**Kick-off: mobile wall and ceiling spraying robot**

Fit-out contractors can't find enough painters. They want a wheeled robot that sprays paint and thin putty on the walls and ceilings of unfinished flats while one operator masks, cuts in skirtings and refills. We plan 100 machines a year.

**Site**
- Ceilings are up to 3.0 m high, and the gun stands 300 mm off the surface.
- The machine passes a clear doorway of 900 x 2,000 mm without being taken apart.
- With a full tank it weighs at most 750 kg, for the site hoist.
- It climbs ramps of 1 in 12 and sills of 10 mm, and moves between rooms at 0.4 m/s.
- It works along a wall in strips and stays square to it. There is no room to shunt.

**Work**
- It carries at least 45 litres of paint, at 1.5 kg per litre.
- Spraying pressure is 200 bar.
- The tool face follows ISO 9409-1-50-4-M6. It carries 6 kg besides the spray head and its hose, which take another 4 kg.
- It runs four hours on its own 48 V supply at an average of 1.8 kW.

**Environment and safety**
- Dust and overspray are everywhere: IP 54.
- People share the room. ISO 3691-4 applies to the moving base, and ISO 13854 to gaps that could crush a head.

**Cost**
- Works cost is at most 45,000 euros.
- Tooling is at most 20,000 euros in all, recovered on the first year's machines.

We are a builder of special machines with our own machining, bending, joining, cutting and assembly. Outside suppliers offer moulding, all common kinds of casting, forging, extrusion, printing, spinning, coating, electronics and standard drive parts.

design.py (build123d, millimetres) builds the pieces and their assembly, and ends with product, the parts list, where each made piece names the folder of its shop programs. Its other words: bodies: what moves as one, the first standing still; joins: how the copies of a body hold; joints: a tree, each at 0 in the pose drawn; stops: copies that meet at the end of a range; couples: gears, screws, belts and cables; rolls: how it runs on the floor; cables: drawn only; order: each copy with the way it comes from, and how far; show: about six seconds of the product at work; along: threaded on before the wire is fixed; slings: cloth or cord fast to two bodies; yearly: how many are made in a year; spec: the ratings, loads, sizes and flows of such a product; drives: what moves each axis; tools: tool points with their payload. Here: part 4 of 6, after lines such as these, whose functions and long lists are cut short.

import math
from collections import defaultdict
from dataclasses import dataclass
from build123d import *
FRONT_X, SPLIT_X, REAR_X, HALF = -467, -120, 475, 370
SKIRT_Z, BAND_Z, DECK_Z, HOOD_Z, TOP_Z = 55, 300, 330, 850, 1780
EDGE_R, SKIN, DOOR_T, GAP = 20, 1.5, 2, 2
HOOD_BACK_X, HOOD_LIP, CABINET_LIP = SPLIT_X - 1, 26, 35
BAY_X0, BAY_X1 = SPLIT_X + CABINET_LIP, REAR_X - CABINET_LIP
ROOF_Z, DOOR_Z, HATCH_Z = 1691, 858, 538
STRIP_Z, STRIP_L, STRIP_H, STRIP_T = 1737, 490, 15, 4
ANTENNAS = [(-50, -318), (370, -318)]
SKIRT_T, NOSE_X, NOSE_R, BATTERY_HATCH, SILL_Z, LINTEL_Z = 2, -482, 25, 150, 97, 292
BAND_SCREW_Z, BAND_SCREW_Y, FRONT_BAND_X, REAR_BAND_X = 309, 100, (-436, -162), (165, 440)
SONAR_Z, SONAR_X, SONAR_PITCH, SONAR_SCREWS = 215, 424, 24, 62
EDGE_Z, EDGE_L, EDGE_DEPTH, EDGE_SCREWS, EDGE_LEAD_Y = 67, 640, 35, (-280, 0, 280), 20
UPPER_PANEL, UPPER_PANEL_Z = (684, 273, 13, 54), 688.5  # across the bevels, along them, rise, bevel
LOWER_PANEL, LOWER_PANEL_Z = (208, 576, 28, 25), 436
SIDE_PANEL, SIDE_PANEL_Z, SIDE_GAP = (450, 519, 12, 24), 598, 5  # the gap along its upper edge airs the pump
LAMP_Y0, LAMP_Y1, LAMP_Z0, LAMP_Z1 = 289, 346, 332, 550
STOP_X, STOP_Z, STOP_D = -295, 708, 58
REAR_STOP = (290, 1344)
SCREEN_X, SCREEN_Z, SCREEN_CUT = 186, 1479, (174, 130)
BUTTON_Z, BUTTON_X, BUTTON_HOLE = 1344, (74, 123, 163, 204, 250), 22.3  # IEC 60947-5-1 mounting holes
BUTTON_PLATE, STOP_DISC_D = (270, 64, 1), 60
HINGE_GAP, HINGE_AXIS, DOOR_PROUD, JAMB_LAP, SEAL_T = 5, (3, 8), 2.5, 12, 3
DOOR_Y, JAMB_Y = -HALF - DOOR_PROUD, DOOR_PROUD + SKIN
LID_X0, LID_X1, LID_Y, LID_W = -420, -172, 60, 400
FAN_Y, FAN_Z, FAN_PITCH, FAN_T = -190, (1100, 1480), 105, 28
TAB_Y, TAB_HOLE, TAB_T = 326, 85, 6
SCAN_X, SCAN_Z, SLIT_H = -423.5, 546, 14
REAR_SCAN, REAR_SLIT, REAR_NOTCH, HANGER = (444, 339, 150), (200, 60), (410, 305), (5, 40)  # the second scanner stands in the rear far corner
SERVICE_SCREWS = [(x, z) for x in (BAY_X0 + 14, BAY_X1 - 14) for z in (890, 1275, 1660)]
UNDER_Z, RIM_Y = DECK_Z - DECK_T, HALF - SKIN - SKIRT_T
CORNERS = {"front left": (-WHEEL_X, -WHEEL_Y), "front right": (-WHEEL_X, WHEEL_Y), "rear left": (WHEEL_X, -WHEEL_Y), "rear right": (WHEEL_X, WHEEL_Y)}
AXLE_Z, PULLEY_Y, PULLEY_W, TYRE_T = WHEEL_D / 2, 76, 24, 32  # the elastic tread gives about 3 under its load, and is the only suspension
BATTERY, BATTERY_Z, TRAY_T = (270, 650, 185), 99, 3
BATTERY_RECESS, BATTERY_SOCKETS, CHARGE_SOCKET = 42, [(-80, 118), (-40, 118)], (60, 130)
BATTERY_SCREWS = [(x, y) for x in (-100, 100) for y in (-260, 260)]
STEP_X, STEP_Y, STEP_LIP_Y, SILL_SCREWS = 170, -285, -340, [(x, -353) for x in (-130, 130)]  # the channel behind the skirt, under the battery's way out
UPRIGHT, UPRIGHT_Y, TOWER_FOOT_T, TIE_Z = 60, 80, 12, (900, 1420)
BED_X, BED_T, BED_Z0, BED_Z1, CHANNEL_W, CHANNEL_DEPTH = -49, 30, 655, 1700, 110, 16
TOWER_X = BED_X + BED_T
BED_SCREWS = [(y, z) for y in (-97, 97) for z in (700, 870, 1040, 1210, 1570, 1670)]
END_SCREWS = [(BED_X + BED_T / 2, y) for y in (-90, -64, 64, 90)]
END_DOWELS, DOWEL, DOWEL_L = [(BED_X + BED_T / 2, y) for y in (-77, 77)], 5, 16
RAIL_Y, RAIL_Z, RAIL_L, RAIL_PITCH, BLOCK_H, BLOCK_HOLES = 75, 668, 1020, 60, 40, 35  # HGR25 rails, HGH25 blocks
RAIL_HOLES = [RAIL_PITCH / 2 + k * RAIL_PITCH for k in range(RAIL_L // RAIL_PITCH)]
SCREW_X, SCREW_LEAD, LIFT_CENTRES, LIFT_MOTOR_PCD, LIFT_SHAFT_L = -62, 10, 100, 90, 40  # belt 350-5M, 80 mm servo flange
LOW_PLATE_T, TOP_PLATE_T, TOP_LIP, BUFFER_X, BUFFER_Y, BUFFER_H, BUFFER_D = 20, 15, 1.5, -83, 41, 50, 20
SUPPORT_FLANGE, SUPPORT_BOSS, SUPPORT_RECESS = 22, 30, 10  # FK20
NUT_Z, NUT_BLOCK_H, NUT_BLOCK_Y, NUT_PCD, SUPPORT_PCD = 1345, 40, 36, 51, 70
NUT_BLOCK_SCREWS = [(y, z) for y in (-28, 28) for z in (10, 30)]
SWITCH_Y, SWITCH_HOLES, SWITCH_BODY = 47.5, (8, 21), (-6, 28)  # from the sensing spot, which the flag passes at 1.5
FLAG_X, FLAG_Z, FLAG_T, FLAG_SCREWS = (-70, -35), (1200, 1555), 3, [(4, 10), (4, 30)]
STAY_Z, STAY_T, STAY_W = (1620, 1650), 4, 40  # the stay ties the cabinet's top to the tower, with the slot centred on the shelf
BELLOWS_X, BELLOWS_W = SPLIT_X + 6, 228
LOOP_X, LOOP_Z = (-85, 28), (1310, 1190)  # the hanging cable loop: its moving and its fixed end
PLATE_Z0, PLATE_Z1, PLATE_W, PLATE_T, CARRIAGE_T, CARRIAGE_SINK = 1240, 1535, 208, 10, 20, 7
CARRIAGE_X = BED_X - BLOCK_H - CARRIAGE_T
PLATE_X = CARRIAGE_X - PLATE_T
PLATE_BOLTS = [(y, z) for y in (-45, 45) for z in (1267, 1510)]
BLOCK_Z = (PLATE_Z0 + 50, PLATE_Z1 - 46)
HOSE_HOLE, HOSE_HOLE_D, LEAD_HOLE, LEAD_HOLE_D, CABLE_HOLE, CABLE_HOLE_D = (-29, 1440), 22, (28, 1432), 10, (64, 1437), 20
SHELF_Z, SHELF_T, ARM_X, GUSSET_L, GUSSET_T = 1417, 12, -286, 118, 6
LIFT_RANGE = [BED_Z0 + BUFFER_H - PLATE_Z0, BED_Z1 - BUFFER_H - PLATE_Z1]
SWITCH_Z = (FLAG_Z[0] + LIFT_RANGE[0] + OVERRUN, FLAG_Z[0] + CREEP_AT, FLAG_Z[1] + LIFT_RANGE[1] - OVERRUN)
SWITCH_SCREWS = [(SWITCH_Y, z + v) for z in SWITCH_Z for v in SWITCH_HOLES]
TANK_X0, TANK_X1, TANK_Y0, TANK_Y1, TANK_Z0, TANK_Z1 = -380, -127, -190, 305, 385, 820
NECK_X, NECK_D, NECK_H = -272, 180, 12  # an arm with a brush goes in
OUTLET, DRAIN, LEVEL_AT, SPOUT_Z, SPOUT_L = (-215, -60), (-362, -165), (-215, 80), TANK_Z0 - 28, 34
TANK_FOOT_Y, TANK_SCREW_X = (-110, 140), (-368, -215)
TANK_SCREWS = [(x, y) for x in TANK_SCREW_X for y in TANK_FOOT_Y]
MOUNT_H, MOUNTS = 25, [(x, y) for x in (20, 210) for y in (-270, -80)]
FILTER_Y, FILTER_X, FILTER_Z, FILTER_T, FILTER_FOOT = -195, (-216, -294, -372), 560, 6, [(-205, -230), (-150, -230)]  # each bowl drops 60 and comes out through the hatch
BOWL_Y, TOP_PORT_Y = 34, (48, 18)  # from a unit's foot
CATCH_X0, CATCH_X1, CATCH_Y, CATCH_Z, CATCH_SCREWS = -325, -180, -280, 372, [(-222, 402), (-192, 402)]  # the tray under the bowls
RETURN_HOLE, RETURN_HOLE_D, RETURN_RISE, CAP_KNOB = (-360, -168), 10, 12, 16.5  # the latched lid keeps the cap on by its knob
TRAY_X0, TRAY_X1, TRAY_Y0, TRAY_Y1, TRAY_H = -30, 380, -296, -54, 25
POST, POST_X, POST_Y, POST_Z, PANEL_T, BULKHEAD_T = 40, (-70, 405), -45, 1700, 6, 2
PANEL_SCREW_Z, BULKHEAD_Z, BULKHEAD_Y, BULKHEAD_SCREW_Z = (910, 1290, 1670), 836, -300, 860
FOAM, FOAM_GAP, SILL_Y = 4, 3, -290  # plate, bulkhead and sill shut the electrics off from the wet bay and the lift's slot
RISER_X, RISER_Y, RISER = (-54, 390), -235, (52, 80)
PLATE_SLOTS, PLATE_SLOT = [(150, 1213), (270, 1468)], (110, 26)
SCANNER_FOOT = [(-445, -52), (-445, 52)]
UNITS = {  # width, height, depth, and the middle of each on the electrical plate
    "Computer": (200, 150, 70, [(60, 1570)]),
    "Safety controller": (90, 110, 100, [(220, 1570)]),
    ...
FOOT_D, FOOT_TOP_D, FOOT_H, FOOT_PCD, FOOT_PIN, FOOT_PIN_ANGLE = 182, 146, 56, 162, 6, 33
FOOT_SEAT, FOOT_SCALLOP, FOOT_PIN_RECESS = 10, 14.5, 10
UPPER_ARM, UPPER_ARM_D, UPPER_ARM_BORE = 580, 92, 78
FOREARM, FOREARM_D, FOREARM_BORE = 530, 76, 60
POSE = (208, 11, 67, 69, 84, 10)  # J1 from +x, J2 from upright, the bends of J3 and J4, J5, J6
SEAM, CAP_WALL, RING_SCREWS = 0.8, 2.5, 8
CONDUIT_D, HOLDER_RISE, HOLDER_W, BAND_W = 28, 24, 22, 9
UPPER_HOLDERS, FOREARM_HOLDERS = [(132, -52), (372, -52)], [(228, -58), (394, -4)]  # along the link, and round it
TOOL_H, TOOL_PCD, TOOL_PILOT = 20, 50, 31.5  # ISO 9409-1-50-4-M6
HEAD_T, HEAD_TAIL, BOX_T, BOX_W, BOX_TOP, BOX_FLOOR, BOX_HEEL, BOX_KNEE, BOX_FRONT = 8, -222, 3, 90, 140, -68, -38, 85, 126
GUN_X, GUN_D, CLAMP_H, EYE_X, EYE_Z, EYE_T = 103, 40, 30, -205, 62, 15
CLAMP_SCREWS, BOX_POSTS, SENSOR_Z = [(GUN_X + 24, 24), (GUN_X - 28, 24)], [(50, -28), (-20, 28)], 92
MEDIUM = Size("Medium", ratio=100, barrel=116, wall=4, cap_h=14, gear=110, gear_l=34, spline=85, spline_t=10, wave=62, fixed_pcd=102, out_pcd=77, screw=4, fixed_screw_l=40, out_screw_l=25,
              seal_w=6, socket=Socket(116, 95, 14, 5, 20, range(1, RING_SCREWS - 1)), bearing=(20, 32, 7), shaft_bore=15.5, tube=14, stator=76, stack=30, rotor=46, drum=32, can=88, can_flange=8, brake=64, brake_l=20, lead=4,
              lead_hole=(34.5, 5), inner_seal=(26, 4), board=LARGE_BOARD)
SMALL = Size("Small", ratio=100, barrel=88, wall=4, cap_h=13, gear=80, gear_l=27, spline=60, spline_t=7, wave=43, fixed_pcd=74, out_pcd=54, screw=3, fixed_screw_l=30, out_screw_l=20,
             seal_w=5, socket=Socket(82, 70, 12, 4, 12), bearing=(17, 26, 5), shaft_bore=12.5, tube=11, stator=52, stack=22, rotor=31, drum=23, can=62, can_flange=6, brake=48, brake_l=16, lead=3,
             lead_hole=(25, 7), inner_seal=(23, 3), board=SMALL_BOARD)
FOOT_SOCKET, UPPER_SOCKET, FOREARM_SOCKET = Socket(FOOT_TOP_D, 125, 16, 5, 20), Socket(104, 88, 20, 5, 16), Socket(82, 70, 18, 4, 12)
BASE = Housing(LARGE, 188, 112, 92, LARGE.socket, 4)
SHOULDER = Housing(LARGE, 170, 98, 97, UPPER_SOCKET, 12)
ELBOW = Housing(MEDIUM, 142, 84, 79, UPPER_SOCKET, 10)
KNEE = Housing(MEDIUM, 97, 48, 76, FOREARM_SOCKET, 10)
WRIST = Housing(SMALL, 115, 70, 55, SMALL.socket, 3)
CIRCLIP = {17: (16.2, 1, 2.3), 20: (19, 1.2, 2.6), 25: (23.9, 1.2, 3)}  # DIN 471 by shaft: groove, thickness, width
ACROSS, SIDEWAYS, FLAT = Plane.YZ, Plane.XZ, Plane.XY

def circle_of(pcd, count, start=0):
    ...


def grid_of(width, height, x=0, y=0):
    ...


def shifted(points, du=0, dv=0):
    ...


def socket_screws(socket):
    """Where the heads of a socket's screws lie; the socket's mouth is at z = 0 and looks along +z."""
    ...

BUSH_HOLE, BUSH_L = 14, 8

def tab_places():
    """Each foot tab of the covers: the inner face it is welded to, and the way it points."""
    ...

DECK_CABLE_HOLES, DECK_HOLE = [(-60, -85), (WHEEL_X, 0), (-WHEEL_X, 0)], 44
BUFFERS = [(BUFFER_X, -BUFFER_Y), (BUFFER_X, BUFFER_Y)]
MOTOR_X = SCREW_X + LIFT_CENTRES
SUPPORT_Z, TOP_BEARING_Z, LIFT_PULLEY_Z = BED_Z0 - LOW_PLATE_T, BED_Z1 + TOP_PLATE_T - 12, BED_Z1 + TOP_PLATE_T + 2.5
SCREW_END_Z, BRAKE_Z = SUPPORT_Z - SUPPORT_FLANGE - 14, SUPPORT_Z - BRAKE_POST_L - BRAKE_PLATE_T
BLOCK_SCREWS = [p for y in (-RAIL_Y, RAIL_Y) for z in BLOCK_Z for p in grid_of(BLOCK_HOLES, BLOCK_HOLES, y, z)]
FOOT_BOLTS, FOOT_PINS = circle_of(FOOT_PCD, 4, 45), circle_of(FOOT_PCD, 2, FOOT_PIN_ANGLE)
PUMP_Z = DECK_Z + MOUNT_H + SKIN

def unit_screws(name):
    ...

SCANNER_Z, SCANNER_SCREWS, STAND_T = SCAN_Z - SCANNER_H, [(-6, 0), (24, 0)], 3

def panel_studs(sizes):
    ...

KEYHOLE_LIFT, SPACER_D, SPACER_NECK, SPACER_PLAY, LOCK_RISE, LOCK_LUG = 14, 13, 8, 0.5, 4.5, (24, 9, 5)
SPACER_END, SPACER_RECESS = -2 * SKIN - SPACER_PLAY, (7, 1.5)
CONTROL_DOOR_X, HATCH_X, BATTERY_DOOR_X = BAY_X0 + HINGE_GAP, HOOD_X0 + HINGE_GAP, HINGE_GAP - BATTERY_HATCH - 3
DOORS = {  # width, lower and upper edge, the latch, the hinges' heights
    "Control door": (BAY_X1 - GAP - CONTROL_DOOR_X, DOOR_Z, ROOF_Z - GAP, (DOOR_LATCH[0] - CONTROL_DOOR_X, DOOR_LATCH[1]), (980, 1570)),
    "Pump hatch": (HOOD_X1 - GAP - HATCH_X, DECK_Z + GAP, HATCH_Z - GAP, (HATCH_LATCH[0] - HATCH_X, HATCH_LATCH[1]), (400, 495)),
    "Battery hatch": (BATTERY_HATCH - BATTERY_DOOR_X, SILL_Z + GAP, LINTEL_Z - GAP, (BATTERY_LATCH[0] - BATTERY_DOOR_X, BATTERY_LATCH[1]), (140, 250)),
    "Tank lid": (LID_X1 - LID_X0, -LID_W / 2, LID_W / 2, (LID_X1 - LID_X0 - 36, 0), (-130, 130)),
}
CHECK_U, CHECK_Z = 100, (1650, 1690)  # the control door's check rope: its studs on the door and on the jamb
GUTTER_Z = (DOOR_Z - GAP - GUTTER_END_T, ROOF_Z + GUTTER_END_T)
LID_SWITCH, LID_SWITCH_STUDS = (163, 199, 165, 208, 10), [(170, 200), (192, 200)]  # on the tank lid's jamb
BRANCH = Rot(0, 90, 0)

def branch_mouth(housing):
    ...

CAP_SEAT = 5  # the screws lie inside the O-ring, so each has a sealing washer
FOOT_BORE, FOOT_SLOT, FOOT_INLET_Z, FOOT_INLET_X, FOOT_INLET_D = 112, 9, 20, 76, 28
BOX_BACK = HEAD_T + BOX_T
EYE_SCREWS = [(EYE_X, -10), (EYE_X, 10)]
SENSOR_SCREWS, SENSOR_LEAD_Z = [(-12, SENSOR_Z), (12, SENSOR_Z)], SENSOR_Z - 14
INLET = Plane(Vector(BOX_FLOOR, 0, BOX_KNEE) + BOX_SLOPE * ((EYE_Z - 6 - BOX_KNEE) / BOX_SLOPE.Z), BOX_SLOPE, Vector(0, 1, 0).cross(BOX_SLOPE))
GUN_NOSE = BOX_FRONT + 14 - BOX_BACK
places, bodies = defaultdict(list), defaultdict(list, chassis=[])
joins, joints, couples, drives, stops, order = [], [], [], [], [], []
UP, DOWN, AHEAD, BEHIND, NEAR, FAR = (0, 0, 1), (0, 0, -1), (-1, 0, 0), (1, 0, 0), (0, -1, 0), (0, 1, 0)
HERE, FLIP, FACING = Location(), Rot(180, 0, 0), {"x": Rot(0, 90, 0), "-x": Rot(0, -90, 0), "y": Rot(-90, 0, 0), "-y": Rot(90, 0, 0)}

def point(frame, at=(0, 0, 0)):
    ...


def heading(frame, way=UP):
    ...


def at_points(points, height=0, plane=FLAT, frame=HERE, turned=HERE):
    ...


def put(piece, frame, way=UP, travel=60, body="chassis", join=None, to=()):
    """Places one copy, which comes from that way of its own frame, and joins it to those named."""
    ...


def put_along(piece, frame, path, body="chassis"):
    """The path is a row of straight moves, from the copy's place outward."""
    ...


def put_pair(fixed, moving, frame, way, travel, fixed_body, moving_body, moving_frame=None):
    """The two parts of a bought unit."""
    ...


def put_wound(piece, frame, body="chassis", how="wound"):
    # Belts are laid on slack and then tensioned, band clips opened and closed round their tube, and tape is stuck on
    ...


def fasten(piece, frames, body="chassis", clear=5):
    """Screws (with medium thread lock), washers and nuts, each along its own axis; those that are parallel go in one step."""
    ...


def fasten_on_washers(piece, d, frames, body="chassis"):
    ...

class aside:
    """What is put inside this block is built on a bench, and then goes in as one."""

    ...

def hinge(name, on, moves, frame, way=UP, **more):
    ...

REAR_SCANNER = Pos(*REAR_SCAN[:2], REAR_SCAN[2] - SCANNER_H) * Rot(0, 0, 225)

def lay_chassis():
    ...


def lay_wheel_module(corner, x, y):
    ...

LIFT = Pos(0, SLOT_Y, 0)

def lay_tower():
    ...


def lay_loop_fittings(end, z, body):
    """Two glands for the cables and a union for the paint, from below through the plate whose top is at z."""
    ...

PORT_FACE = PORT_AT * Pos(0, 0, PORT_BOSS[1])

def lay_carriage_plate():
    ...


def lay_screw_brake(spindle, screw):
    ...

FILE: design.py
def lay_lift():
    spindle, motor_at = LIFT * Pos(SCREW_X, 0, 0), LIFT * Pos(MOTOR_X, 0, BED_Z1)
    with aside("lift", AHEAD, 160):
        bed = put("Lift bed", LIFT)
        for z, turned in ((BED_Z0 + DOWEL_L / 2, FLIP), (BED_Z1 - DOWEL_L / 2, HERE)):
            for piece, frame in zip(("Pin 5x16", "Diamond pin 5x16"), at_points(END_DOWELS, z, frame=LIFT, turned=turned)):
                put(piece, frame, UP, 15, join="press", to=bed)
        for y in (-RAIL_Y, RAIL_Y):
            put("Rail", LIFT * Pos(BED_X, y, RAIL_Z), AHEAD, 30)
        fasten("Cap screw M6x25", at_points([(y, RAIL_Z + z) for y in (-RAIL_Y, RAIL_Y) for z in RAIL_HOLES], BED_X - 13, ACROSS, LIFT, FLIP), clear=12)
        for z in SWITCH_Z:
            put("Limit switch", LIFT * Pos(BED_X + CHANNEL_DEPTH, SWITCH_Y, z), AHEAD, 30)
        fasten("Cap screw M4x16", at_points(SWITCH_SCREWS, BED_X + CHANNEL_DEPTH - 10, ACROSS, LIFT, FLIP))
        for z in BLOCK_Z:
            for y in (-RAIL_Y, RAIL_Y):
                put("Rail block", LIFT * Pos(BED_X, y, z), UP, BED_Z1 + 50 - z, "carriage")
        put("Low plate", LIFT * Pos(0, 0, BED_Z0), DOWN, 30)
        fasten("Cap screw M6x30", at_points(END_SCREWS, SUPPORT_Z, frame=LIFT, turned=FLIP))
        put_pair("Screw support", "Support sleeve", spindle * Pos(0, 0, SUPPORT_Z), DOWN, 40, "chassis", "lift screw")
        fasten("Cap screw M6x25", at_points(circle_of(SUPPORT_PCD, 4, 45), SUPPORT_Z - SUPPORT_FLANGE + SUPPORT_RECESS, frame=spindle, turned=FLIP))
        with aside("ball screw", UP, 140):
            screw, nut = put_pair("Ball screw", "Ball nut", spindle, UP, 60, "lift screw", "carriage", spindle * Pos(0, 0, NUT_Z))
            put("Nut block", spindle * Pos(0, 0, NUT_Z), UP, 420, "carriage")
            fasten("Cap screw M6x25", at_points(circle_of(NUT_PCD, 4, 45), NUT_Z - 12, frame=spindle, turned=FLIP), "carriage")
            put("Switch flag", LIFT, FAR, 20, "carriage")
            fasten("Button screw M5x12", at_points(shifted(FLAG_SCREWS, SCREW_X, NUT_Z), -NUT_BLOCK_Y - FLAG_T, SIDEWAYS, LIFT, FLIP), "carriage")
        joins.append([screw, "Support sleeve-1", "press"])
        put("Lock nut", spindle * Pos(0, 0, SCREW_END_Z + 2), DOWN, 80, "lift screw")
        with aside("carriage plate", AHEAD, 50):
            bars = lay_carriage_plate()
        fasten("Cap screw M6x20", at_points(BLOCK_SCREWS, CARRIAGE_X + CARRIAGE_SINK, ACROSS, LIFT, FLIP), "carriage", 12)
        # The nut block has no dowel: its screws are tightened with the carriage run down to the fixed bearing, where the nut centres it
        fasten("Cap screw M6x25", at_points(shifted(NUT_BLOCK_SCREWS, 0, NUT_Z), CARRIAGE_X + CARRIAGE_SINK, ACROSS, LIFT, FLIP), "carriage", 12)
        top = put("Top plate", LIFT * Pos(0, 0, BED_Z1), UP, 60)
        fasten("Cap screw M6x25", at_points(END_SCREWS, BED_Z1 + TOP_PLATE_T, frame=LIFT))
        # The upper bearing is pressed on with an anvil under the screw's bare lower end; the brake covers that end afterwards
        _, inner = put_pair("Outer ring 6004", "Inner ring 6004", spindle * Pos(0, 0, TOP_BEARING_Z), UP, 50, "chassis", "lift screw")
        joins.append([inner, screw, "press"])
        lay_screw_brake(spindle, screw)
        for frame in at_points(BUFFERS, BED_Z0, frame=LIFT) + at_points(BUFFERS, BED_Z1, frame=LIFT, turned=FLIP):
            put("Buffer post", frame, UP, 20)
            put("Buffer", frame * Pos(0, 0, BUFFER_H - BUFFER_D), UP, 15)
        motor = put_pair("Lift motor", "Lift motor shaft", motor_at, DOWN, 50, "chassis", "lift motor shaft")
        fasten("Cap screw M6x35", at_points(circle_of(LIFT_MOTOR_PCD, 4, 45), -8, frame=motor_at, turned=FLIP))
        fasten_on_washers("Nut M6", 6, at_points(circle_of(LIFT_MOTOR_PCD, 4, 45), TOP_PLATE_T, frame=motor_at))
        put("Key 6x6x18", spindle * Pos(6, 0, LIFT_PULLEY_Z + PULLEY_W / 2) * FACING["x"], UP, 10, "lift screw", "press", screw)
        driven = put("Lift pulley", spindle * Pos(0, 0, LIFT_PULLEY_Z), body="lift screw", join="glue", to=screw)
        driver = put("Lift pulley", motor_at * Pos(0, 0, LIFT_PULLEY_Z - BED_Z1), body="lift motor shaft", join="glue", to=motor[1])
        belt = put_wound("Lift belt", spindle * Pos(0, 0, LIFT_PULLEY_Z + PULLEY_W / 2))
    # Foil shims at these screws keep the welded tower from bending the bed
    fasten("Cap screw M6x30", at_points(BED_SCREWS, BED_X + 6.5, ACROSS, LIFT, FLIP), clear=12)
    joints.append({"name": "lift", "type": "slide", "on": "chassis", "moves": "carriage", "at": point(spindle, (0, 0, NUT_Z)), "axis": list(UP), "range": LIFT_RANGE})
    hinge("lift screw", "chassis", "lift screw", spindle * Pos(0, 0, SUPPORT_Z))
    hinge("lift motor shaft", "chassis", "lift motor shaft", motor_at)
    couples.append({"follows": "lift screw", "drive": "lift", "ratio": -360 / SCREW_LEAD, "between": [screw, nut], "unit": True})
    couples.append({"follows": "lift motor shaft", "drive": "lift screw", "between": [driver, driven], "belt": belt})
    drives.append({"joint": "lift", "by": motor, "rated": 1300, "peak": 3500, "speed": 500, "brake": True})
    stops.extend({"joint": "lift", "at": end, "between": [bar, buffer]} for end, bar, buffer in zip(LIFT_RANGE, bars, ("Buffer-1", "Buffer-3")))
    lay_loop_fittings(1, LOOP_Z[1], "chassis")
    # The bellows are pushed together, set in, and held at both ends by hook-and-loop tape
    put_wound("Lower bellows", LIFT * Pos(BELLOWS_X, 0, BED_Z0), how="opened")
    put_wound("Upper bellows", LIFT * Pos(BELLOWS_X, 0, PLATE_Z1), how="opened")
    joins.extend([bellows, end, "glue"] for bellows, plate in (("Lower bellows-1", "Low plate-1"), ("Upper bellows-1", top)) for end in (plate, "Carriage-1"))


# Both hand valves lie behind the pump hatch: one drains the tank, the other shuts it off from the strainer
DRAIN_VALVE = Pos(DRAIN[0], DRAIN[1] - SPOUT_L, SPOUT_Z) * FACING["-y"]
FEED_VALVE = Plane((FILTER_X[0] + 20, FILTER_Y - FILTER_T - BOWL_Y, FILTER_Z), UP, BEHIND).location


def lay_wet_bay():
    for frame in at_points(DECK_CABLE_HOLES, DECK_Z):
        put("Deck grommet", frame, UP, 15)
    for frame in at_points(MOUNTS, DECK_Z):
        put("Rubber mount", frame, UP, 20)
    with aside("drip tray", UP, 30):
        tray = put("Drip tray", HERE)
        for x, way in ((TRAY_X0, AHEAD), (TRAY_X1 - SKIN, BEHIND)):
            put("Tray end", Pos(x, 0, 0), way, 20, join="weld", to=tray)
    put("Pump", Pos(0, 0, PUMP_Z), UP, 40)
    fasten("Cap screw M8x20", at_points(MOUNTS, PUMP_Z + 8), clear=30)
    with aside("tank", UP, 100):
        body = put("Tank body", HERE)
        ends = [put("Tank end", Pos(x, 0, 0), way, 20, join="weld", to=body) for x, way in ((TANK_X0, AHEAD), (TANK_X1 - SKIN, BEHIND))]
        top = put("Tank top", HERE, join="weld", to=[body, *ends])
        neck = put("Tank neck", Pos(NECK_X, LID_Y, TANK_Z1), join="weld", to=top)
        put("Return elbow", Pos(*RETURN_HOLE, TANK_Z1), UP, 20, join="weld", to=top)
        for frame in (Pos(*OUTLET, TANK_Z0), Pos(*DRAIN, TANK_Z0) * Rot(0, 0, -90)):
            put("Tank outlet", frame, DOWN, join="weld", to=body)
        for side, y in zip(("near", "far"), TANK_FOOT_Y):
            with aside(f"{side} tank foot", DOWN, 60):
                foot = put("Tank foot", Pos(0, y, 0), join="weld", to=body)
                for x in TANK_SCREW_X:
                    put("Clinch nut M6", Pos(x, y, DECK_Z + 3), UP, 10, join="press", to=foot)
        put("Ball valve", DRAIN_VALVE, UP, 20)
        put("Level sensor", Pos(*LEVEL_AT, TANK_Z0 - 14), DOWN, join="glue", to=body)
        put("Tank cap", Pos(NECK_X, LID_Y, TANK_Z1 + NECK_H), join="rests", to=neck)
    fasten("Button screw M6x16", at_points(TANK_SCREWS, UNDER_Z, turned=FLIP))
    with aside("filters", UP, 40):
        put("Filter bracket", HERE)
        for piece, x in zip(("Suction strainer", "Pressure filter", "Dump valve"), FILTER_X):
            put(piece, Pos(x, FILTER_Y - FILTER_T, FILTER_Z), NEAR, 30)
        fasten("Cap screw M6x10", at_points([(x + u, FILTER_Z) for x in FILTER_X for u in (-28, 28)], FILTER_T + 4 - FILTER_Y, SIDEWAYS))
    fasten("Cap screw M6x14", at_points(FILTER_FOOT, DECK_Z + FILTER_T))
    put("Ball valve", FEED_VALVE, UP, 20)
    with aside("filter tray", NEAR, 90):
        tray = put("Filter tray", HERE)
        for x, way in ((CATCH_X0, AHEAD), (CATCH_X1 - SKIN, BEHIND)):
            put("Filter tray end", Pos(x, 0, 0), way, 20, join="weld", to=tray)
    fasten("Button screw M5x8", at_points(CATCH_SCREWS, FILTER_T + SKIN - FILTER_Y, SIDEWAYS))
    with aside("scanner", UP, 40):
        put("Scanner stand", HERE)
        put("Laser scanner", Pos(SCAN_X, 0, SCANNER_Z))
        fasten("Button screw M5x10", at_points(shifted(SCANNER_SCREWS, SCAN_X), SCANNER_Z - STAND_T, turned=FLIP))
    fasten("Button screw M6x10", at_points(SCANNER_FOOT, DECK_Z + STAND_T))


def lay_electrics():
    put("Bulkhead", HERE, NEAR)
    fasten("Button screw M5x8", at_points([(x, BULKHEAD_SCREW_Z) for x in POST_X], BULKHEAD_T - POST_Y, SIDEWAYS))
    for frame in at_points([(x, RISER_Y) for x in RISER_X], BULKHEAD_Z + BULKHEAD_T):
        put("Riser entry", frame, UP, 15)
    with aside("electrics", NEAR, 60):
        plate = put("Electrical plate", HERE)
        for frame in at_points(PLATE_SLOTS, PANEL_T - POST_Y, SIDEWAYS):
            put("Plate entry", frame, UP, 15)
        for name, (_, _, _, middles) in UNITS.items():
            for x, z in middles:
                put(name, Pos(x, POST_Y - PANEL_T, z), NEAR, 30)
        fasten("Button screw M4x8", at_points([p for name in UNITS for p in unit_screws(name)], PANEL_T + 2 - POST_Y, SIDEWAYS))
    fasten("Button screw M5x12", at_points([(x, z) for x in POST_X for z in PANEL_SCREW_Z], PANEL_T - POST_Y, SIDEWAYS))
    seal = put_wound("Edge seal", HERE)
    joins.extend([seal, other, "glue"] for other in (plate, "Bulkhead-1"))


def lay_control(piece, frame, wall, body="chassis"):
    put(piece, frame, UP, 60, body)
    put("Ring nut", frame * Pos(0, 0, -wall) * FLIP, UP, 50, body)


DOOR_AT = {
    "Control door": Pos(CONTROL_DOOR_X, DOOR_Y, 0),
    "Pump hatch": Pos(HATCH_X, DOOR_Y, 0),
    "Battery hatch": Pos(BATTERY_DOOR_X, SKIN + SKIRT_T - HALF - JAMB_Y, 0),
    "Tank lid": Plane((LID_X1, LID_Y, HOOD_Z + DOOR_PROUD), AHEAD, NEAR).location,
}


def lay_jamb(name, walls, way_in=20):
    return put(f"{name} jamb", DOOR_AT[name], FAR, way_in, join="weld", to=walls)


def lay_seal(name):
    joins.append([put_wound(f"{name} seal", DOOR_AT[name]), f"{name} jamb-1", "glue"])  # tape, stuck on after coating with the door open


def lay_door(name, post, reach, way_in=70):
    """Hangs a door on the piece named post, and returns what lay_latch needs to fit its latch."""
    frame, (_, _, _, (u, v), hinges) = DOOR_AT[name], DOORS[name]
    body, latch_at = name.lower(), frame * Pos(u, 0, v) * FACING["-y"]
    with aside(body, heading(frame, FAR), way_in):
        door = put(name, frame, body=body)
        for z in hinges:
            leaf, bracket = put_pair("Hinge leaf", "Hinge bracket", frame * Pos(0, 0, z), FAR, 30, body, "chassis")
            joins.extend([[leaf, door, "weld"], [bracket, post, "weld"]])
    return door, body, latch_at, reach, frame, hinges[0], post


def lay_latch(door, body, latch_at, reach, frame, height, post, room=80):
    put("Latch", latch_at, UP, 30, body)
    cam = put(f"Latch cam {reach}", latch_at * Pos(0, -26, 0), DOWN, room, f"{body} cam")
    put("Latch clamp", latch_at * Pos(0, 20, 0), DOWN, room, body)
    fasten("Button screw M4x10", [latch_at * Pos(0, 20, -16) * FLIP], body, room)
    hinge(f"{body} latch", body, f"{body} cam", latch_at * Pos(0, -26, 0), DOWN, range=[0, 90], holds_by=[cam, f"Latch-{len(places['Latch'])}"])
    hinge(body, "chassis", body, frame * Pos(*HINGE_AXIS, height), DOWN, range=[0, 90], after={f"{body} latch": 90}, holds_by="hand")
    stops.append({"joint": body, "at": 90, "between": [door, post]})  # the control door's rope comes taut here and takes the load


def lay_raised_panel(piece, sizes, frame):
    stud = 20 if sizes[2] < 15 else 35
    with aside(f"{piece.lower()} {len(places[piece]) + 1}", heading(frame), 30):
        tray = put(piece, frame)
        for place in at_points(panel_studs(sizes), sizes[2] - SKIN, frame=frame, turned=FLIP):
            put(f"Weld stud M5x{stud}", place, UP, 30, join="weld", to=tray)
            put(f"{piece} spacer", place, UP, 40)
    fasten("Nut M5", at_points(panel_studs(sizes), -SKIN, frame=frame, turned=FLIP), clear=110)


SIDE_PANELS = [Plane(((BAY_X0 + BAY_X1) / 2, side * HALF, SIDE_PANEL_Z), (0, 0, side), (0, side, 0)).location for side in (-1, 1)]


def lay_side_panel(frame):
    with aside(f"side panel {len(places['Side panel']) + 1}", path=[[0, 0, KEYHOLE_LIFT], [30 * v for v in heading(frame)]]):
        tray = put("Side panel", frame)
        for place in at_points(panel_studs(SIDE_PANEL), frame=frame):
            put("Weld stud M5x25", place * Pos(0, 0, SIDE_PANEL[2] - SKIN) * FLIP, UP, 30, join="weld", to=tray)
            put("Side panel spacer", place, DOWN, 40)
        fasten("Nut M5", at_points(panel_studs(SIDE_PANEL), SPACER_END, frame=frame, turned=FLIP))
    fasten("Button screw M4x8", [frame * Pos(0, SIDE_PANEL[1] / 2, LOCK_RISE) * FACING["y"]])


def lay_end_wall(piece, x, way, lip, top, others=()):
    wall = put(piece, HERE, (-way, 0, 0), join="weld", to=others)
    for side in (-1, 1):
        frame = Pos(x + way * EDGE_R, side * (HALF - EDGE_R), top - EDGE_R) * Rot(0, 0, 90 + way * 90) * Rot(90 * (side * way > 0), 0, 0)
        put(f"Ball corner {lip}", frame, (1, 1, 1), 20, join="weld", to=wall)
    return wall


def lay_foot_tabs(walls, ends):
    for wall, (x, way) in zip(walls, ends):
        for y in (-TAB_Y, TAB_Y):
            put("Foot tab", Pos(x, y, DECK_Z) * Rot(0, 0, 90 - way * 90), DOWN, 40, join="weld", to=wall)


PAST_SILL = HALF + SILL_Y + 50
CHECK_STUDS = [DOOR_AT["Control door"] * Pos(CHECK_U, y, z) * FACING["y"] for y, z in zip((DOOR_T, JAMB_Y + SKIN), CHECK_Z)]
REAR_STOP_AT, BUTTON_PROUD = Pos(REAR_X - SKIN, *REAR_STOP) * FACING["x"], [BUTTON_PLATE[2] * layers for layers in (1, 1, 1, 1, 2)]


def lay_cabinet():
    middle = (BAY_X0 + BAY_X1) / 2
    with aside("cabinet", UP, 1500):
        front = lay_end_wall("Cabinet front", SPLIT_X, 1, CABINET_LIP, TOP_Z)
        low_front = put("Lower cabinet front", HERE, DOWN, join="weld", to=front)
        sides = [put(name, Pos(0, y, 0), way, join="weld", to=[front, low_front]) for name, y, way in (("Near frame", SKIN - HALF, NEAR), ("Far frame", HALF, FAR))]
        sill = put("Sill", HERE, BEHIND, join="weld", to=[front, sides[0]])
        for frame, side in zip(SIDE_PANELS, sides):
            put("Lock lug", frame, UP, 20, join="weld", to=side)
        for frame in at_points(SERVICE_SCREWS, SKIN - HALF, SIDEWAYS):
            put("Clinch nut M5", frame, UP, 10, join="press", to=sides[1])
        roof = put("Roof", HERE, BEHIND, join="weld", to=[front, sides[1]])
        put("Stay", LIFT, DOWN, 30, join="weld", to=roof)
        back = lay_end_wall("Cabinet back", REAR_X, -1, CABINET_LIP, TOP_Z, [roof, sill, *sides])
        low_back = put("Lower cabinet back", HERE, BEHIND, join="weld", to=[back, *sides])
        put("Stop cup", REAR_STOP_AT, DOWN, 20, join="weld", to=back)
        door = lay_door("Control door", front, 70, PAST_SILL)
        lay_foot_tabs([low_front, low_back], tab_places()[2:])
        jamb = lay_jamb("Control door", [sides[0], roof, back], PAST_SILL)
        with aside("hinge gutter", FAR, PAST_SILL):
            gutter = put("Hinge gutter", DOOR_AT["Control door"], join="weld", to=[front, jamb])
            for z, way, wall in ((GUTTER_Z[0], DOWN, sides[0]), (ROOF_Z, UP, roof)):
                put("Gutter end", DOOR_AT["Control door"] * Pos(0, 0, z), way, 10, join="weld", to=[gutter, wall])
        for frame, piece, body in zip(CHECK_STUDS, (door[0], jamb), (door[1], "chassis")):
            put("Weld stud M5x12", frame, UP, PAST_SILL, body, "weld", piece)
        lay_seal("Control door")
        for frame, body in zip(CHECK_STUDS, (door[1], "chassis")):
            put("Rope eye", frame * Pos(0, 0, 1), UP, PAST_SILL, body)
            fasten("Nut M5", [frame * Pos(0, 0, 3)], body, PAST_SILL)
        put("Vent mat", Pos(SPLIT_X + SKIN, 0, 0), BEHIND, 20, join="glue", to=front)
        lay_latch(*door, PAST_SILL)
        screen_at = Pos(SCREEN_X, DOOR_Y, SCREEN_Z) * FACING["-y"]
        joins.append([*put_pair("Screen", "Screen glass", screen_at, UP, 50, door[1], door[1]), "glue"])
        for y in (-40, 40):
            put("Screen clamp", screen_at * Pos(0, y, 0), DOWN, 45, door[1])
        fasten("Button screw M4x10", at_points([(0, -40), (0, 40)], -36, frame=screen_at, turned=FLIP), door[1])
        put("Button plate", Pos(SCREEN_X, DOOR_Y, BUTTON_Z) * FACING["-y"], UP, 10, door[1])
        put("Stop disc", Pos(BUTTON_X[-1], DOOR_Y - BUTTON_PLATE[2], BUTTON_Z) * FACING["-y"], UP, 10, door[1])
        for piece, x, proud in zip(("Key switch", "Start button", "Pause button", "Fault lamp", "Stop button"), BUTTON_X, BUTTON_PROUD):
            lay_control(piece, Pos(x, DOOR_Y - proud, BUTTON_Z) * FACING["-y"], DOOR_T + proud, door[1])
        lay_control("Stop button", REAR_STOP_AT * Pos(0, 0, -28), 2)
        for frame in at_points(ANTENNAS, TOP_Z):
            put("Antenna", frame)
            put_along("Ring nut", frame * Pos(0, 0, -SKIN) * FLIP, [[0, 0, -30], [0, PAST_SILL, 0]])
        put("Strip diffuser", Pos(middle, -HALF, STRIP_Z), NEAR, 10, join="glue", to=roof)  # diffusers and light bars sit on foam tape, whose thickness is left off
        put("Long light bar", Pos(middle, SKIN - HALF, STRIP_Z) * FACING["-y"], DOWN, PAST_SILL, join="glue", to=roof)
        for z in FAN_Z[::-1]:
            put("Fan", Pos(REAR_X - SKIN, FAN_Y, z) * FACING["x"], BEHIND, z - DECK_Z + 80)
            fasten("Button screw M4x35", at_points(grid_of(FAN_PITCH, FAN_PITCH, FAN_Y, z), REAR_X, ACROSS))
            fasten("Nut M4", at_points(grid_of(FAN_PITCH, FAN_PITCH, FAN_Y, z), REAR_X - SKIN - FAN_T, ACROSS, turned=FLIP))
    fasten_on_washers("Cap screw M6x12", 6, at_points([(UPRIGHT_Y, z) for z in STAY_Z], TOWER_X + UPRIGHT + STAY_T, ACROSS, LIFT))
    for frame in SIDE_PANELS:
        lay_side_panel(frame)
    put("Service panel", Pos(0, HALF + SKIN, 0), FAR, 10)
    fasten("Button screw M5x8", at_points(SERVICE_SCREWS, -HALF - SKIN, SIDEWAYS, turned=FLIP))
    with aside("compartment", UP, 560):
        front = lay_end_wall("Hood front", FRONT_X, 1, HOOD_LIP, HOOD_Z)
        hood = put("Hood", HERE, BEHIND, join="weld", to=front)
        back = lay_end_wall("Hood back", HOOD_BACK_X, -1, HOOD_LIP, HOOD_Z, [hood])
        stop_at = Pos(STOP_X, SKIN - HALF, STOP_Z) * FACING["-y"]
        put("Stop cup", stop_at, DOWN, 20, join="weld", to=hood)
        doors = [lay_door("Pump hatch", front, 46), lay_door("Tank lid", hood, 46)]
        lay_jamb("Pump hatch", [hood, back])
        jamb, studs = lay_jamb("Tank lid", hood), at_points(LID_SWITCH_STUDS, -JAMB_Y - SKIN, SIDEWAYS, DOOR_AT["Tank lid"], FLIP)
        for frame in studs:
            put("Weld stud M5x20", frame, UP, 25, join="weld", to=jamb)
        lay_foot_tabs([front, back], tab_places()[:2])
        lay_seal("Pump hatch")
        lay_seal("Tank lid")
        put("Lid switch", DOOR_AT["Tank lid"], FAR, 30)
        fasten("Nut M5", [frame * Pos(0, 0, LID_SWITCH[-1]) for frame in studs])
        for door in doors:
            lay_latch(*door)
        lay_control("Stop button", stop_at * Pos(0, 0, -28), 2)
        lay_raised_panel("Upper front panel", UPPER_PANEL, Plane((FRONT_X, 0, UPPER_PANEL_Z), FAR, AHEAD).location)
        lay_raised_panel("Lower front panel", LOWER_PANEL, Plane((FRONT_X, 0, LOWER_PANEL_Z), UP, AHEAD).location)
        for side in (-1, 1):
            put("Corner diffuser", Pos(FRONT_X, side * LAMP_Y0, (LAMP_Z0 + LAMP_Z1) / 2) * Rot(90 - side * 90, 0, 0), AHEAD, 30, join="glue", to=front)
            put("Short light bar", Plane((FRONT_X + SKIN, side * (LAMP_Y0 + 12), (LAMP_Z0 + LAMP_Z1) / 2 + 12), UP, AHEAD).location, DOWN, 130, join="glue", to=front)
    fasten("Button screw M6x16", at_points([(x + way * TAB_HOLE, y) for x, way in tab_places() for y in (-TAB_Y, TAB_Y)], UNDER_Z, turned=FLIP), clear=190)


def lay_sonar(x, y, way):
    frame = Plane((x, y, SONAR_Z), Vector(UP).cross(Vector(way)), way).location * Pos(0, 0, -SKIRT_T)
    put("Sonar", frame, DOWN, 15)
    fasten("Button screw M3x8", at_points(circle_of(SONAR_SCREWS, 2, 90), SKIRT_T, frame=frame))


def lay_contact_edge(frame):
    put("Contact edge", frame, AHEAD, 20)
    fasten("Button screw M5x8", at_points([(v, 0) for v in EDGE_SCREWS], SKIRT_T, ACROSS, frame))


BATTERY_PLUGS = at_points(shifted(BATTERY_SOCKETS, 0, BATTERY_Z), BATTERY[1] / 2 - BATTERY_RECESS, SIDEWAYS)


def lay_skirts():
    put("Battery", Pos(0, 0, BATTERY_Z), NEAR, 720)
    fasten("Button screw M8x16", at_points(BATTERY_SCREWS, BATTERY_Z - TRAY_T, turned=FLIP))
    for frame in BATTERY_PLUGS:
        put("Battery plug", frame, UP, 25, join="press", to="Battery-1")  # it latches in its socket
    y = HALF - SKIN
    with aside("rear skirt", BEHIND, 640):
        lay_jamb("Battery hatch", put("Rear skirt", HERE))
        lay_seal("Battery hatch")
        lay_contact_edge(Pos(REAR_X - SKIN, 0, EDGE_Z) * Rot(0, 0, 180))
        for sonar in ((REAR_X - SKIN, 0, BEHIND), (SONAR_X, -y, NEAR), (SONAR_X, y, FAR)):
            lay_sonar(*sonar)
    fasten("Button screw M5x8", at_points(SILL_SCREWS, SKIRT_Z, turned=FLIP))
    put("Laser scanner", REAR_SCANNER, AHEAD, 90)
    fasten("Button screw M5x12", at_points(SCANNER_SCREWS, -HANGER[0], frame=REAR_SCANNER, turned=FLIP))
    with aside("front skirt", AHEAD, 640):
        skirt = put("Front skirt", HERE)
        put("Ledge", HERE, join="weld", to=skirt)
        lay_latch(*lay_door("Battery hatch", skirt, 52))
        for sonar in ((NOSE_X, 0, AHEAD), (-SONAR_X, -y, NEAR), (-SONAR_X, y, FAR)):
            lay_sonar(*sonar)
        lay_contact_edge(Pos(NOSE_X, 0, EDGE_Z))
    put("Front band", HERE, AHEAD, 330)
    put("Rear band", HERE, BEHIND, 640)
    for height, turned in ((HALF, HERE), (-HALF, FLIP)):
        fasten("Button screw M5x10", at_points([(x, BAND_SCREW_Z) for x in FRONT_BAND_X + REAR_BAND_X], height, SIDEWAYS, turned=turned))
    for x, turned in ((REAR_X, HERE), (FRONT_X, FLIP)):
        fasten("Button screw M5x10", at_points([(v, BAND_SCREW_Z) for v in (-BAND_SCREW_Y, BAND_SCREW_Y)], x, ACROSS, turned=turned))


# The arm's frames. Each joint has two at its seam, with z into its housing: one on the housing, one on the output.
OUT1 = LIFT * Pos(ARM_X, 0, SHELF_Z + FOOT_H)
J1 = OUT1 * Rot(0, 0, POSE[0])
OUT2 = J1 * branch_mouth(BASE)
J2 = OUT2 * Rot(0, 0, 180 + POSE[1])
J3 = J2 * Pos(UPPER_ARM, 0, SHOULDER.branch_z - ELBOW.branch_z) * Rot(0, 0, 180)
OUT3 = J3 * Rot(0, 0, POSE[2] - 180)
KNEE_AT = OUT3 * FLIP
J4 = KNEE_AT * Pos(FOREARM, 0, KNEE.branch_z - WRIST.branch_z) * Rot(0, 0, 180)
OUT4 = J4 * Rot(0, 0, 180 - POSE[3])
J5 = OUT4 * branch_mouth(WRIST).inverse()
OUT5 = J5 * Rot(0, 0, POSE[4])
J6 = OUT5 * branch_mouth(WRIST).inverse()
OUT6 = J6 * Rot(0, 0, POSE[5])
HEAD = OUT6 * FLIP * Pos(0, 0, TOOL_H)
# Stretched out level with the full payload, J2 and J3 carry more than their rated torque, and less than their gears bear on average (281 and 140 N m).
# J1 keeps to the 210 degrees in which the shoulder is clear of the cabinet.
# The other ranges are those of the bare joints; with the conduit fitted the controller keeps the wrist within about 120 degrees of their middles
ARM = {  # housing, its piece, its frame and body, the output's frame and body, range, rated and peak torque, speed
    "J1": (BASE, "Base housing", J1, "shoulder", OUT1, "carriage", [75 - POSE[0], 285 - POSE[0]], 178, 330, 120),
    "J2": (SHOULDER, "Shoulder housing", J2, "upper arm", OUT2, "shoulder", [-175 - POSE[1], 175 - POSE[1]], 178, 330, 120),
    "J3": (ELBOW, "Elbow housing", J3, "upper arm", OUT3, "forearm", [-160 - POSE[2], 160 - POSE[2]], 87, 150, 180),
    "J4": (WRIST, "Wrist housing", J4, "forearm", OUT4, "wrist 1", [-175 + POSE[3], 175 + POSE[3]], 31, 55, 180),
    "J5": (WRIST, "Wrist housing", J5, "wrist 1", OUT5, "wrist 2", [-175 - POSE[4], 175 - POSE[4]], 31, 55, 180),
    "J6": (WRIST, "Wrist housing", J6, "wrist 2", OUT6, "head", [-175 - POSE[5], 175 - POSE[5]], 31, 55, 180),
}


def lay_cap(size, frame, body):
    put(f"{size.name} O-ring", frame * Pos(0, 0, 0.58), UP, 30, body)
    put(f"{size.name} cap", frame, UP, 30, body)
    fasten("Sealing washer", at_points(size.cap_screws, CAP_SEAT, frame=frame), body, 0)
    fasten("Cap screw M3x12", at_points(size.cap_screws, CAP_SEAT + 1, frame=frame), body, 10)


def lay_socket_screws(socket, mouth, body):
    fasten(f"Countersunk screw M{socket.screw}x{socket.length}", [mouth * place for place in socket_screws(socket)], body)

def lay_arm_joint(name):
    housing, piece, f, case, out, output, span, rated, peak, speed = ARM[name]
    s, rotor = housing.size, f"{name} rotor"
    size, bearing = s.name, 6800 + {25: 5, 20: 4, 17: 3}[s.bearing[0]]
    put(piece, f, body=case)
    with aside(f"{name} motor", heading(f, DOWN), s.encoder_z + 20):
        can = put(f"{size} motor housing", f, body=case)
        # Both shaft bearings are sealed (2RS), so the gear's grease stays out of the motor
        front_ring, front = put_pair(f"Outer ring {bearing}", f"Inner ring {bearing}", f * Pos(0, 0, s.bearing_z), UP, 70, case, rotor)
        stator = put(f"{size} stator", f, UP, 60, case, "glue", can)
        with aside(f"{name} shaft", heading(f), 110):
            shaft = put(f"{size} rotor shaft", f, body=rotor)
            magnets = put(f"{size} rotor", f, UP, 100, rotor, "glue", shaft)
        rear_ring, rear = put_pair(f"Outer ring {bearing}", f"Inner ring {bearing}", f * Pos(0, 0, s.plate_z), UP, 50, case, rotor)
        put(f"{size} rear plate", f, UP, 50, case, "glue", rear_ring)
        fasten(f"Cap screw M3x{14 if s is not SMALL else 12}", at_points(circle_of(s.can_pcd, 3, 60), s.brake_z, frame=f), case)
        put(f"{size} brake spacer", f * Pos(0, 0, s.plate_z + s.bearing[2]), UP, 40, rotor)
        _, disc = put_pair(f"{size} brake", f"{size} brake disc", f * Pos(0, 0, s.brake_z), UP, 40, case, rotor)
        fasten(f"Cap screw M3x{20 if s is SMALL else 25}", at_points(circle_of(s.brake_pcd, 3), s.brake_z + s.brake_l - 3, frame=f), case)
        put(f"{size} motor encoder ring", f * Pos(0, 0, s.encoder_z), UP, 10, rotor, "glue", shaft)
        put(f"{size} gear spacer", f * Pos(0, 0, s.hub_z[1]), DOWN, s.bearing_z, rotor)
        wave = put(f"{size} wave generator", f, DOWN, 30, rotor, "press", shaft)
        put(f"Circlip {s.bearing[0]}", f * Pos(0, 0, s.hub_z[0] - CIRCLIP[s.bearing[0]][1]), DOWN, 10, rotor, "snap", shaft)
        joins.extend([[front_ring, can, "glue"], [front, shaft, "press"], [rear, shaft, "press"], [disc, shaft, "press"]])
    flexspline = put(f"{size} flexspline", f, DOWN, s.can_z + 5, case)
    put_pair(f"{size} output bearing outer", f"{size} output bearing inner", f, DOWN, s.can_z + 5, case, output, out)
    fasten(f"Cap screw M{s.screw}x{s.fixed_screw_l}", at_points(circle_of(s.fixed_pcd, RING_SCREWS, 22.5), s.race_z + 1, frame=f, turned=FLIP), case, s.race_z + 5)
    spline = put(f"{size} circular spline", out, DOWN, 30, output)
    with aside(f"{name} flange", heading(f, DOWN), s.reader_z + 10):
        flange = put(f"{size} output flange", out, body=output)
        put(f"{size} inner seal", out, UP, 10, output, "press", flange)
        tube = put(f"{size} cable tube", out, UP, 20, output, "glue", flange)
    fasten(f"Cap screw M{s.screw}x{s.out_screw_l}", at_points(circle_of(s.out_pcd, RING_SCREWS), s.head_z, frame=out, turned=FLIP), output, 20)
    put(f"{size} lip seal", f, DOWN, 30, case, "press", f"{piece}-{len(places[piece])}")
    put(f"{size} output encoder ring", out * Pos(0, 0, s.encoder_z + 3.5), UP, 50, output, "glue", tube)
    posts = circle_of(s.board[1], 3, 90)
    fasten(f"Standoff M3x{s.brake_l + 8}", at_points(posts, s.brake_z, frame=f), case, 45)
    with aside(f"{name} read head", heading(f), 50):  # its bush steadies the cable tube, and centres the head on the ring
        head = put(f"{size} read head", f * Pos(0, 0, s.reader_z), body=case)
        put(f"{size} guide bush", f * Pos(0, 0, s.reader_z), UP, 10, case, "press", head)
    fasten("Standoff M3x5", at_points(posts, s.reader_z + 1.6, frame=f), case, 40)
    put("Small driver board" if s is SMALL else "Large driver board", f * Pos(0, 0, s.board_z), UP, 45, case)
    fasten("Button screw M3x5", at_points(posts, s.board_z + 1.6, frame=f), case, 35)
    housing_moves = name in ("J1", "J2")
    hinge(name, *((output, case) if housing_moves else (case, output)), f * Pos(0, 0, (s.race_z + s.can_z) / 2), range=span)
    hinge(rotor, case, rotor, f * Pos(0, 0, s.stator_z))
    couples.append({"follows": rotor, "drive": name, "ratio": (s.ratio + 1) * (-1 if housing_moves else 1), "between": [wave, flexspline if housing_moves else spline], "unit": True})
    drives.append({"joint": name, "by": [stator, magnets], "rated": rated, "peak": peak, "speed": speed, "brake": True})


def holder_frames(start, holders):
    return [start * Pos(along, 0, 0) * Rot(angle, 0, 0) * BRANCH * Rot(0, 0, 180) for along, angle in holders]


UPPER_EYES = holder_frames(J2 * Pos(0, 0, SHOULDER.branch_z), [(a, -b) for a, b in UPPER_HOLDERS])
FOREARM_EYES = holder_frames(KNEE_AT * Pos(0, 0, KNEE.branch_z), [(a, 180 - b) for a, b in FOREARM_HOLDERS])


ARM_INLET = LIFT * Pos(ARM_X + FOOT_INLET_X, 0, SHELF_Z + FOOT_INLET_Z) * FACING["x"]


def lay_arm():
    shelf_at = LIFT * Pos(ARM_X, 0, SHELF_Z)
    with aside("shelf", AHEAD, 40):
        plate = put("Face plate", LIFT, body="carriage")
        shelf = put("Shelf", shelf_at, AHEAD, 30, "carriage", "weld", plate)
        for side in (-1, 1):
            put("Gusset", LIFT * Pos(PLATE_X, side * (PLATE_W - GUSSET_T - 4) / 2, SHELF_Z), (-1, 0, 1), 20, "carriage", "weld", [plate, shelf])
        for piece, frame in zip(("Lead grommet", "Cable grommet"), at_points([LEAD_HOLE, CABLE_HOLE], PLATE_X, ACROSS, LIFT, FLIP)):
            put(piece, frame, UP, 20, "carriage")
    fasten("Countersunk screw M10x30", at_points(PLATE_BOLTS, PLATE_X, ACROSS, LIFT, FLIP), "carriage")
    for piece in ("Hose union", "Hose elbow"):
        put(piece, PORT_FACE, UP, 20, "carriage")
    for frame in at_points(FOOT_PINS, -8, frame=shelf_at):
        put("Pin 6x16", frame, UP, 20, "carriage", "press", shelf)
    with aside("foot", UP, 40):
        put("Arm foot", shelf_at, body="carriage")
        put("Arm socket", ARM_INLET, UP, 30, "carriage")
        with aside("J1", UP, 30):
            lay_arm_joint("J1")
        lay_socket_screws(FOOT_SOCKET, OUT1, "carriage")
        with aside("J2", heading(J2), 30):
            lay_arm_joint("J2")
        lay_socket_screws(BASE.socket, OUT2, "shoulder")
    for x, y in FOOT_BOLTS:  # each goes sideways into its scallop, under the housing's edge
        put_along("Cap screw M8x25", shelf_at * Pos(x, y, FOOT_SEAT), [[0, 0, 30], [math.copysign(15, x), math.copysign(15, y), 0], [0, 0, 260] if x > 0 else [-260, 0, 0]], "carriage")
    put("Arm plug", ARM_INLET, UP, 15, "carriage")
    upper = put("Upper tube", J2 * branch_mouth(SHOULDER), UP, 30, "upper arm")
    lay_socket_screws(SHOULDER.socket, J2 * branch_mouth(SHOULDER), "upper arm")
    with aside("J3", heading(J3, AHEAD), 30):
        lay_arm_joint("J3")
    lay_socket_screws(ELBOW.socket, J3 * branch_mouth(ELBOW), "upper arm")
    put("Forearm elbow", KNEE_AT, UP, 30, "forearm")
    lay_socket_screws(MEDIUM.socket, OUT3, "forearm")
    forearm = put("Forearm tube", KNEE_AT * branch_mouth(KNEE), UP, 30, "forearm")
    lay_socket_screws(KNEE.socket, KNEE_AT * branch_mouth(KNEE), "forearm")
    for name, frame, body in (("J4", J4, "forearm"), ("J5", J5, "wrist 1"), ("J6", J6, "wrist 2")):
        with aside(name, heading(frame, AHEAD), 25):
            lay_arm_joint(name)
        lay_socket_screws(WRIST.socket, frame * branch_mouth(WRIST), body)
    flange = put("Tool flange", OUT6 * FLIP, UP, 25, "head")
    lay_socket_screws(SMALL.socket, OUT6, "head")
    put("Flange bush", HEAD * Pos(0, 0, -4 - BUSH_L), UP, 20, "head", "press", flange)  # it ends at the floor of the centring recess
    for size, frames, tube, body in (("Upper", UPPER_EYES, upper, "upper arm"), ("Forearm", FOREARM_EYES, forearm, "forearm")):
        for frame in frames:
            holder = put(f"{size} holder", frame, BEHIND, 20, body)
            for side in (-1, 1):
                band = put_wound(f"{size} band", frame * Pos(0, 0, side * (HOLDER_W + BAND_W + 1) / 2), body)
                joins.extend([[band, tube, "clamp"], [band, holder, "clamp"]])


ELBOW_AT = HEAD * Plane((EYE_X - EYE_T / 2, 0, EYE_Z), (0, -1, -1), AHEAD).location


def lay_head():
    with aside("head plate", heading(HEAD), 20):
        plate = put("Head plate", HEAD, body="head")
        put("Pilot ring", HEAD, DOWN, 15, "head", "glue", plate)
        put("Pin 6x14", HEAD * Pos(TOOL_PCD / 2, 0, -7), DOWN, 15, "head", "glue", plate)  # an h8 pin, which slides in the flange's H7 hole
        put("Conduit eye", HEAD * Pos(EYE_X, 0, 0), body="head")
        fasten("Cap screw M5x18", at_points(EYE_SCREWS, frame=HEAD, turned=FLIP), "head")
        put("Conduit elbow", ELBOW_AT, UP, 40, "head")
        put("Gland nut", ELBOW_AT * Pos(0, 0, -EYE_T) * FLIP, UP, 15, "head")
    with aside("head box", heading(HEAD), 20):
        box = put("Head box", HEAD, body="head")
        put("Sensor bush", HEAD * Pos(BOX_TOP - BOX_T, 0, SENSOR_LEAD_Z) * FACING["x"], UP, 10, "head", "press", box)
        put("Box grommet", HEAD * Pos(0, 0, BOX_BACK), UP, 15, "head")
        put("Inlet grommet", HEAD * INLET.location, UP, 15, "head")
        put("Range sensor", HEAD * Pos(BOX_TOP, 0, SENSOR_Z), BEHIND, 20, "head")
        fasten("Button screw M4x12", at_points(SENSOR_SCREWS, BOX_TOP - BOX_T, ACROSS, HEAD, FLIP), "head")
        with aside("gun", heading(HEAD), 140):
            clamp = put("Gun clamp", HEAD * Pos(GUN_X, 0, BOX_BACK), body="head")
            put("Gun", HEAD * Pos(GUN_X, 0, BOX_BACK), UP, 40, "head", "clamp", clamp)
            fasten("Cap screw M5x35", [HEAD * Pos(GUN_X - 36, -27, BOX_BACK + CLAMP_H / 2) * FACING["-y"]], "head")
        fasten("Cap screw M5x14", at_points(CLAMP_SCREWS, HEAD_T, frame=HEAD, turned=FLIP), "head")
        for frame in at_points(BOX_POSTS, BOX_BACK, frame=HEAD):
            put("Box post", frame, UP, 130, "head")
        fasten("Button screw M4x10", at_points(BOX_POSTS, HEAD_T, frame=HEAD, turned=FLIP), "head")
    fasten("Cap screw M6x18", at_points(circle_of(TOOL_PCD, 4, 45), BOX_BACK, frame=HEAD), "head", 110)
    with aside("head cover", heading(HEAD), 140):
        cover = put("Head cover", HEAD, body="head")
        put("Head cheek", HEAD, FAR, 20, "head", "weld", cover)
    fasten("Button screw M4x10", at_points(BOX_POSTS, BOX_FRONT, frame=HEAD), "head")
    put("Tip guard", HEAD * Pos(GUN_X, 0, BOX_BACK + GUN_NOSE), UP, 20, "head")


def lay_caps():
    """Last, once the bus is threaded through the joints and screwed to the boards."""
    for housing, _, frame, body, *_ in ARM.values():
        lay_cap(housing.size, frame * Pos(0, 0, housing.length), body)
    lay_cap(MEDIUM, KNEE_AT * Pos(0, 0, KNEE.length), "forearm")


lay_chassis()
tyres = [lay_wheel_module(corner, *at) for corner, at in CORNERS.items()]
lay_tower()
lay_lift()
lay_wet_bay()
lay_electrics()
lay_cabinet()
lay_skirts()
lay_arm()
lay_head()
lay_caps()


# Electrics
# 48 V rail: battery 173 Ah (charged at its socket behind the skirt hatch), fuse 150 A, isolator, two contactors in series, the drives.
# The converter is fed from ahead of the contactors. It and each drive have their own fuse in the distribution block.
# 24 V rail: converter, 15 A, through the distribution block to computer, switch, screen, sensors, lamps, fans, valve and coils.
# Safety controller: reads three stop buttons, key switch, two scanners, two contact edges, six sonars, lid switch, limit switches, the screw's encoder and the arm's zone monitor;
# it drops contactors, torque, the screw's brake and the dump valve's coil, and sets the drives' safe speed and direction. The scanners also give the computer its scans.
# The rear scanner, 150 over the floor, sees a lying person (ISO 3691-4): only with rear or far side leading does the base run at 0.5 m/s, and it stops 0.3 m short.
# The front scanner sees standing persons only, so front first and close to walls the drives hold the base to 0.1 m/s. It then stops within 10 mm;
# the contact edge switches after 6 and leads the steel by 22.
# No scanner sees the door side, where the operator stands: the drives' safe direction lets no part of that flank move outward, so the base turns about one of its ends.
# The zone monitor (both encoders of each joint, PL d) keeps arm and gun inside the door side's wall and over the hood or floor that a scanner sees, and the jet away from that side.
# While the arm works, the scanners' fields reach 1.2 m beyond its zone, and stop arm, lift and gun.
# The lift has no torque while the tank lid is open. The middle limit switch trips with the shelf 360 over that lid and the face plate 197 over the hood;
# below it the lift only creeps at 10 mm/s, while the start button is held. By the screw's encoder it is down to 50 mm/s when an end switch trips, 20 before the buffers.
# If the screw's encoder and the motor's disagree, the belt has failed, and the screw's brake closes.
# Wheel and steering motors, 30 A peak: one two-axis drive a corner, one hybrid lead a motor (phases, brake, encoder).
# Lift motor, 60 A peak: lift drive, hybrid cable. Pump motor, 60 A: pump drive.
# Arm, 48 V and CAN: the arm controller limits it to 30 A and fuses it at 32 A; hanging loop, plug at the foot, then from board to board through each hollow joint.
# In the arm the bus is loose cores, drawn as one bundle: two of 4 mm2 to J3, a twisted pair, and from the 15 A fuse on J3's board two of 2.5 mm2 (18 A; the wrist draws 11).
# Their flat ring lugs (7 and 8 wide) and plugs (to 6 wide) pass the tubes one at a time; elsewhere each pair of lugs shares a 50 A screw terminal.
# Each joint's board drives its motor and, behind a 2 A fuse, its 24 V brake (pulsed), makes 12 V and 3.3 V, and reads both encoders.
# The range sensor ends the CAN line; its cores of 0.25 mm2 have their own plug and 1 A fuse on J6's board.
# Computer: level sensor, pressure transducer, buttons, screen and antennas; outputs to lamps and gun.
# Paint: tank, hand valve, strainer, pump, filter, dump valve, hanging loop, pipe, port, conduit, gun. Only the gun shuts the line.
# Without current the dump valve opens the whole line to the tank, so any stop lets the pressure off; it also primes and flushes.
# The drain hose lies behind the pump hatch, and is led out to a bucket.
# Earth: the hoses are conductive from gun to pump; pump and tank are bonded to the deck, which the strap and the tyres earth.

cables = []
POWER, PLUS, SIGNAL, MOTOR, EARTH, HOSE, CONDUIT = "black rubber", "red rubber", "grey rubber", "orange rubber", "#7fae2c rubber", "#2050a0 rubber", "#77778c plastic"


def stations(route):
    """Points with their bodies; a body's name holds for the points after it."""
    body, found = "chassis", []
    for item in route:
        if isinstance(item, str):
            body = item
        elif not found or (Vector(*item[:3]) - found[-1][1]).length > 0.1:
            found.append((body, Vector(*item[:3]), Vector(*item[3:]) if item[3:] else None))
    return found


def record(d, finish, through):
    cables.append({"d": d, "finish": finish, "through": [[body, [round(v, 2) for v in at], [round(v, 4) + 0 for v in way.normalized()]] for body, at, way in through]})


def wire(d, finish, *route):
    """Straight runs with a bend of 3.2 diameters' radius at each corner."""
    marks = stations(route)
    runs = [b[1] - a[1] for a, b in zip(marks, marks[1:])]
    wants = [0, *(3.2 * d * math.tan(math.radians(a.get_angle(b)) / 2) for a, b in zip(runs, runs[1:])), 0]
    room = [min(1, run.length / (a + b + 0.01)) for run, a, b in zip(runs, wants, wants[1:])]
    through = [(*marks[0][:2], runs[0])]
    for k, (body, corner, _) in enumerate(marks[1:], 1):
        back = wants[k] * min(room[k - 1:k + 1])
        for run, way in zip(runs[k - 1:k + 1], (-1, 1)):
            at = corner + run.normalized() * back * way
            if (at - through[-1][1]).length > 0.5:
                through.append((body, at, run))
    record(d, finish, through)


def sweep_through(d, finish, *route):
    """A flowing line; a point may carry its direction as three more numbers."""
    marks = stations(route)
    ahead = [(b[1] - a[1]).normalized() for a, b in zip(marks, marks[1:])]
    record(d, finish, [(body, at, way or ahead[k - 1] + ahead[k]) for k, (body, at, way) in enumerate(marks)])


sockets_taken, lanes_taken = defaultdict(int), defaultdict(int)
DUCT_Y, UNDER_BULKHEAD_Z = RISER_Y + 18, 795


def from_unit(name, copy=0, y=DUCT_Y):
    """The next free plug of a unit on the electrical plate, and the point in front of it."""
    w, h, depth, middles = UNITS[name]
    (x, z), count = middles[copy], max(1, (w - 16) // 12)
    x += 12 * (sockets_taken[name, copy] % count - (count - 1) / 2)
    sockets_taken[name, copy] += 1
    return [(x, POST_Y - PANEL_T - depth, z - h / 2 + 16), (x, y, z - h / 2 + 16)]


def down_riser(name, side, z, copy=0):
    """From a plug across to the front or rear riser, and down it through the bulkhead to that height."""
    k = lanes_taken[side] = lanes_taken[side] + 1
    x, y = RISER_X[side] + 11 * (k % 3 - 1) + 5 * side, DUCT_Y - 8 * (k // 3 % 7)
    route = from_unit(name, copy, y)
    return [*route, (x, y, route[1][2] - 60 * (abs(x - route[1][0]) < 65)), (x, y, z)]


def between_units(d, finish, first, second, copies=(0, 0)):
    y = DUCT_Y - 3 * d
    wire(d, finish, *from_unit(first, copies[0], y), *from_unit(second, copies[1], y)[::-1])


def behind_plate(name, slot, x):
    """From a plug through a slot to the back of the electrical plate."""
    route, z = from_unit(name, y=DUCT_Y - 10), PLATE_SLOTS[slot][1]
    return [*route, (x, route[1][1], z), (x, POST_Y + 40, z)]
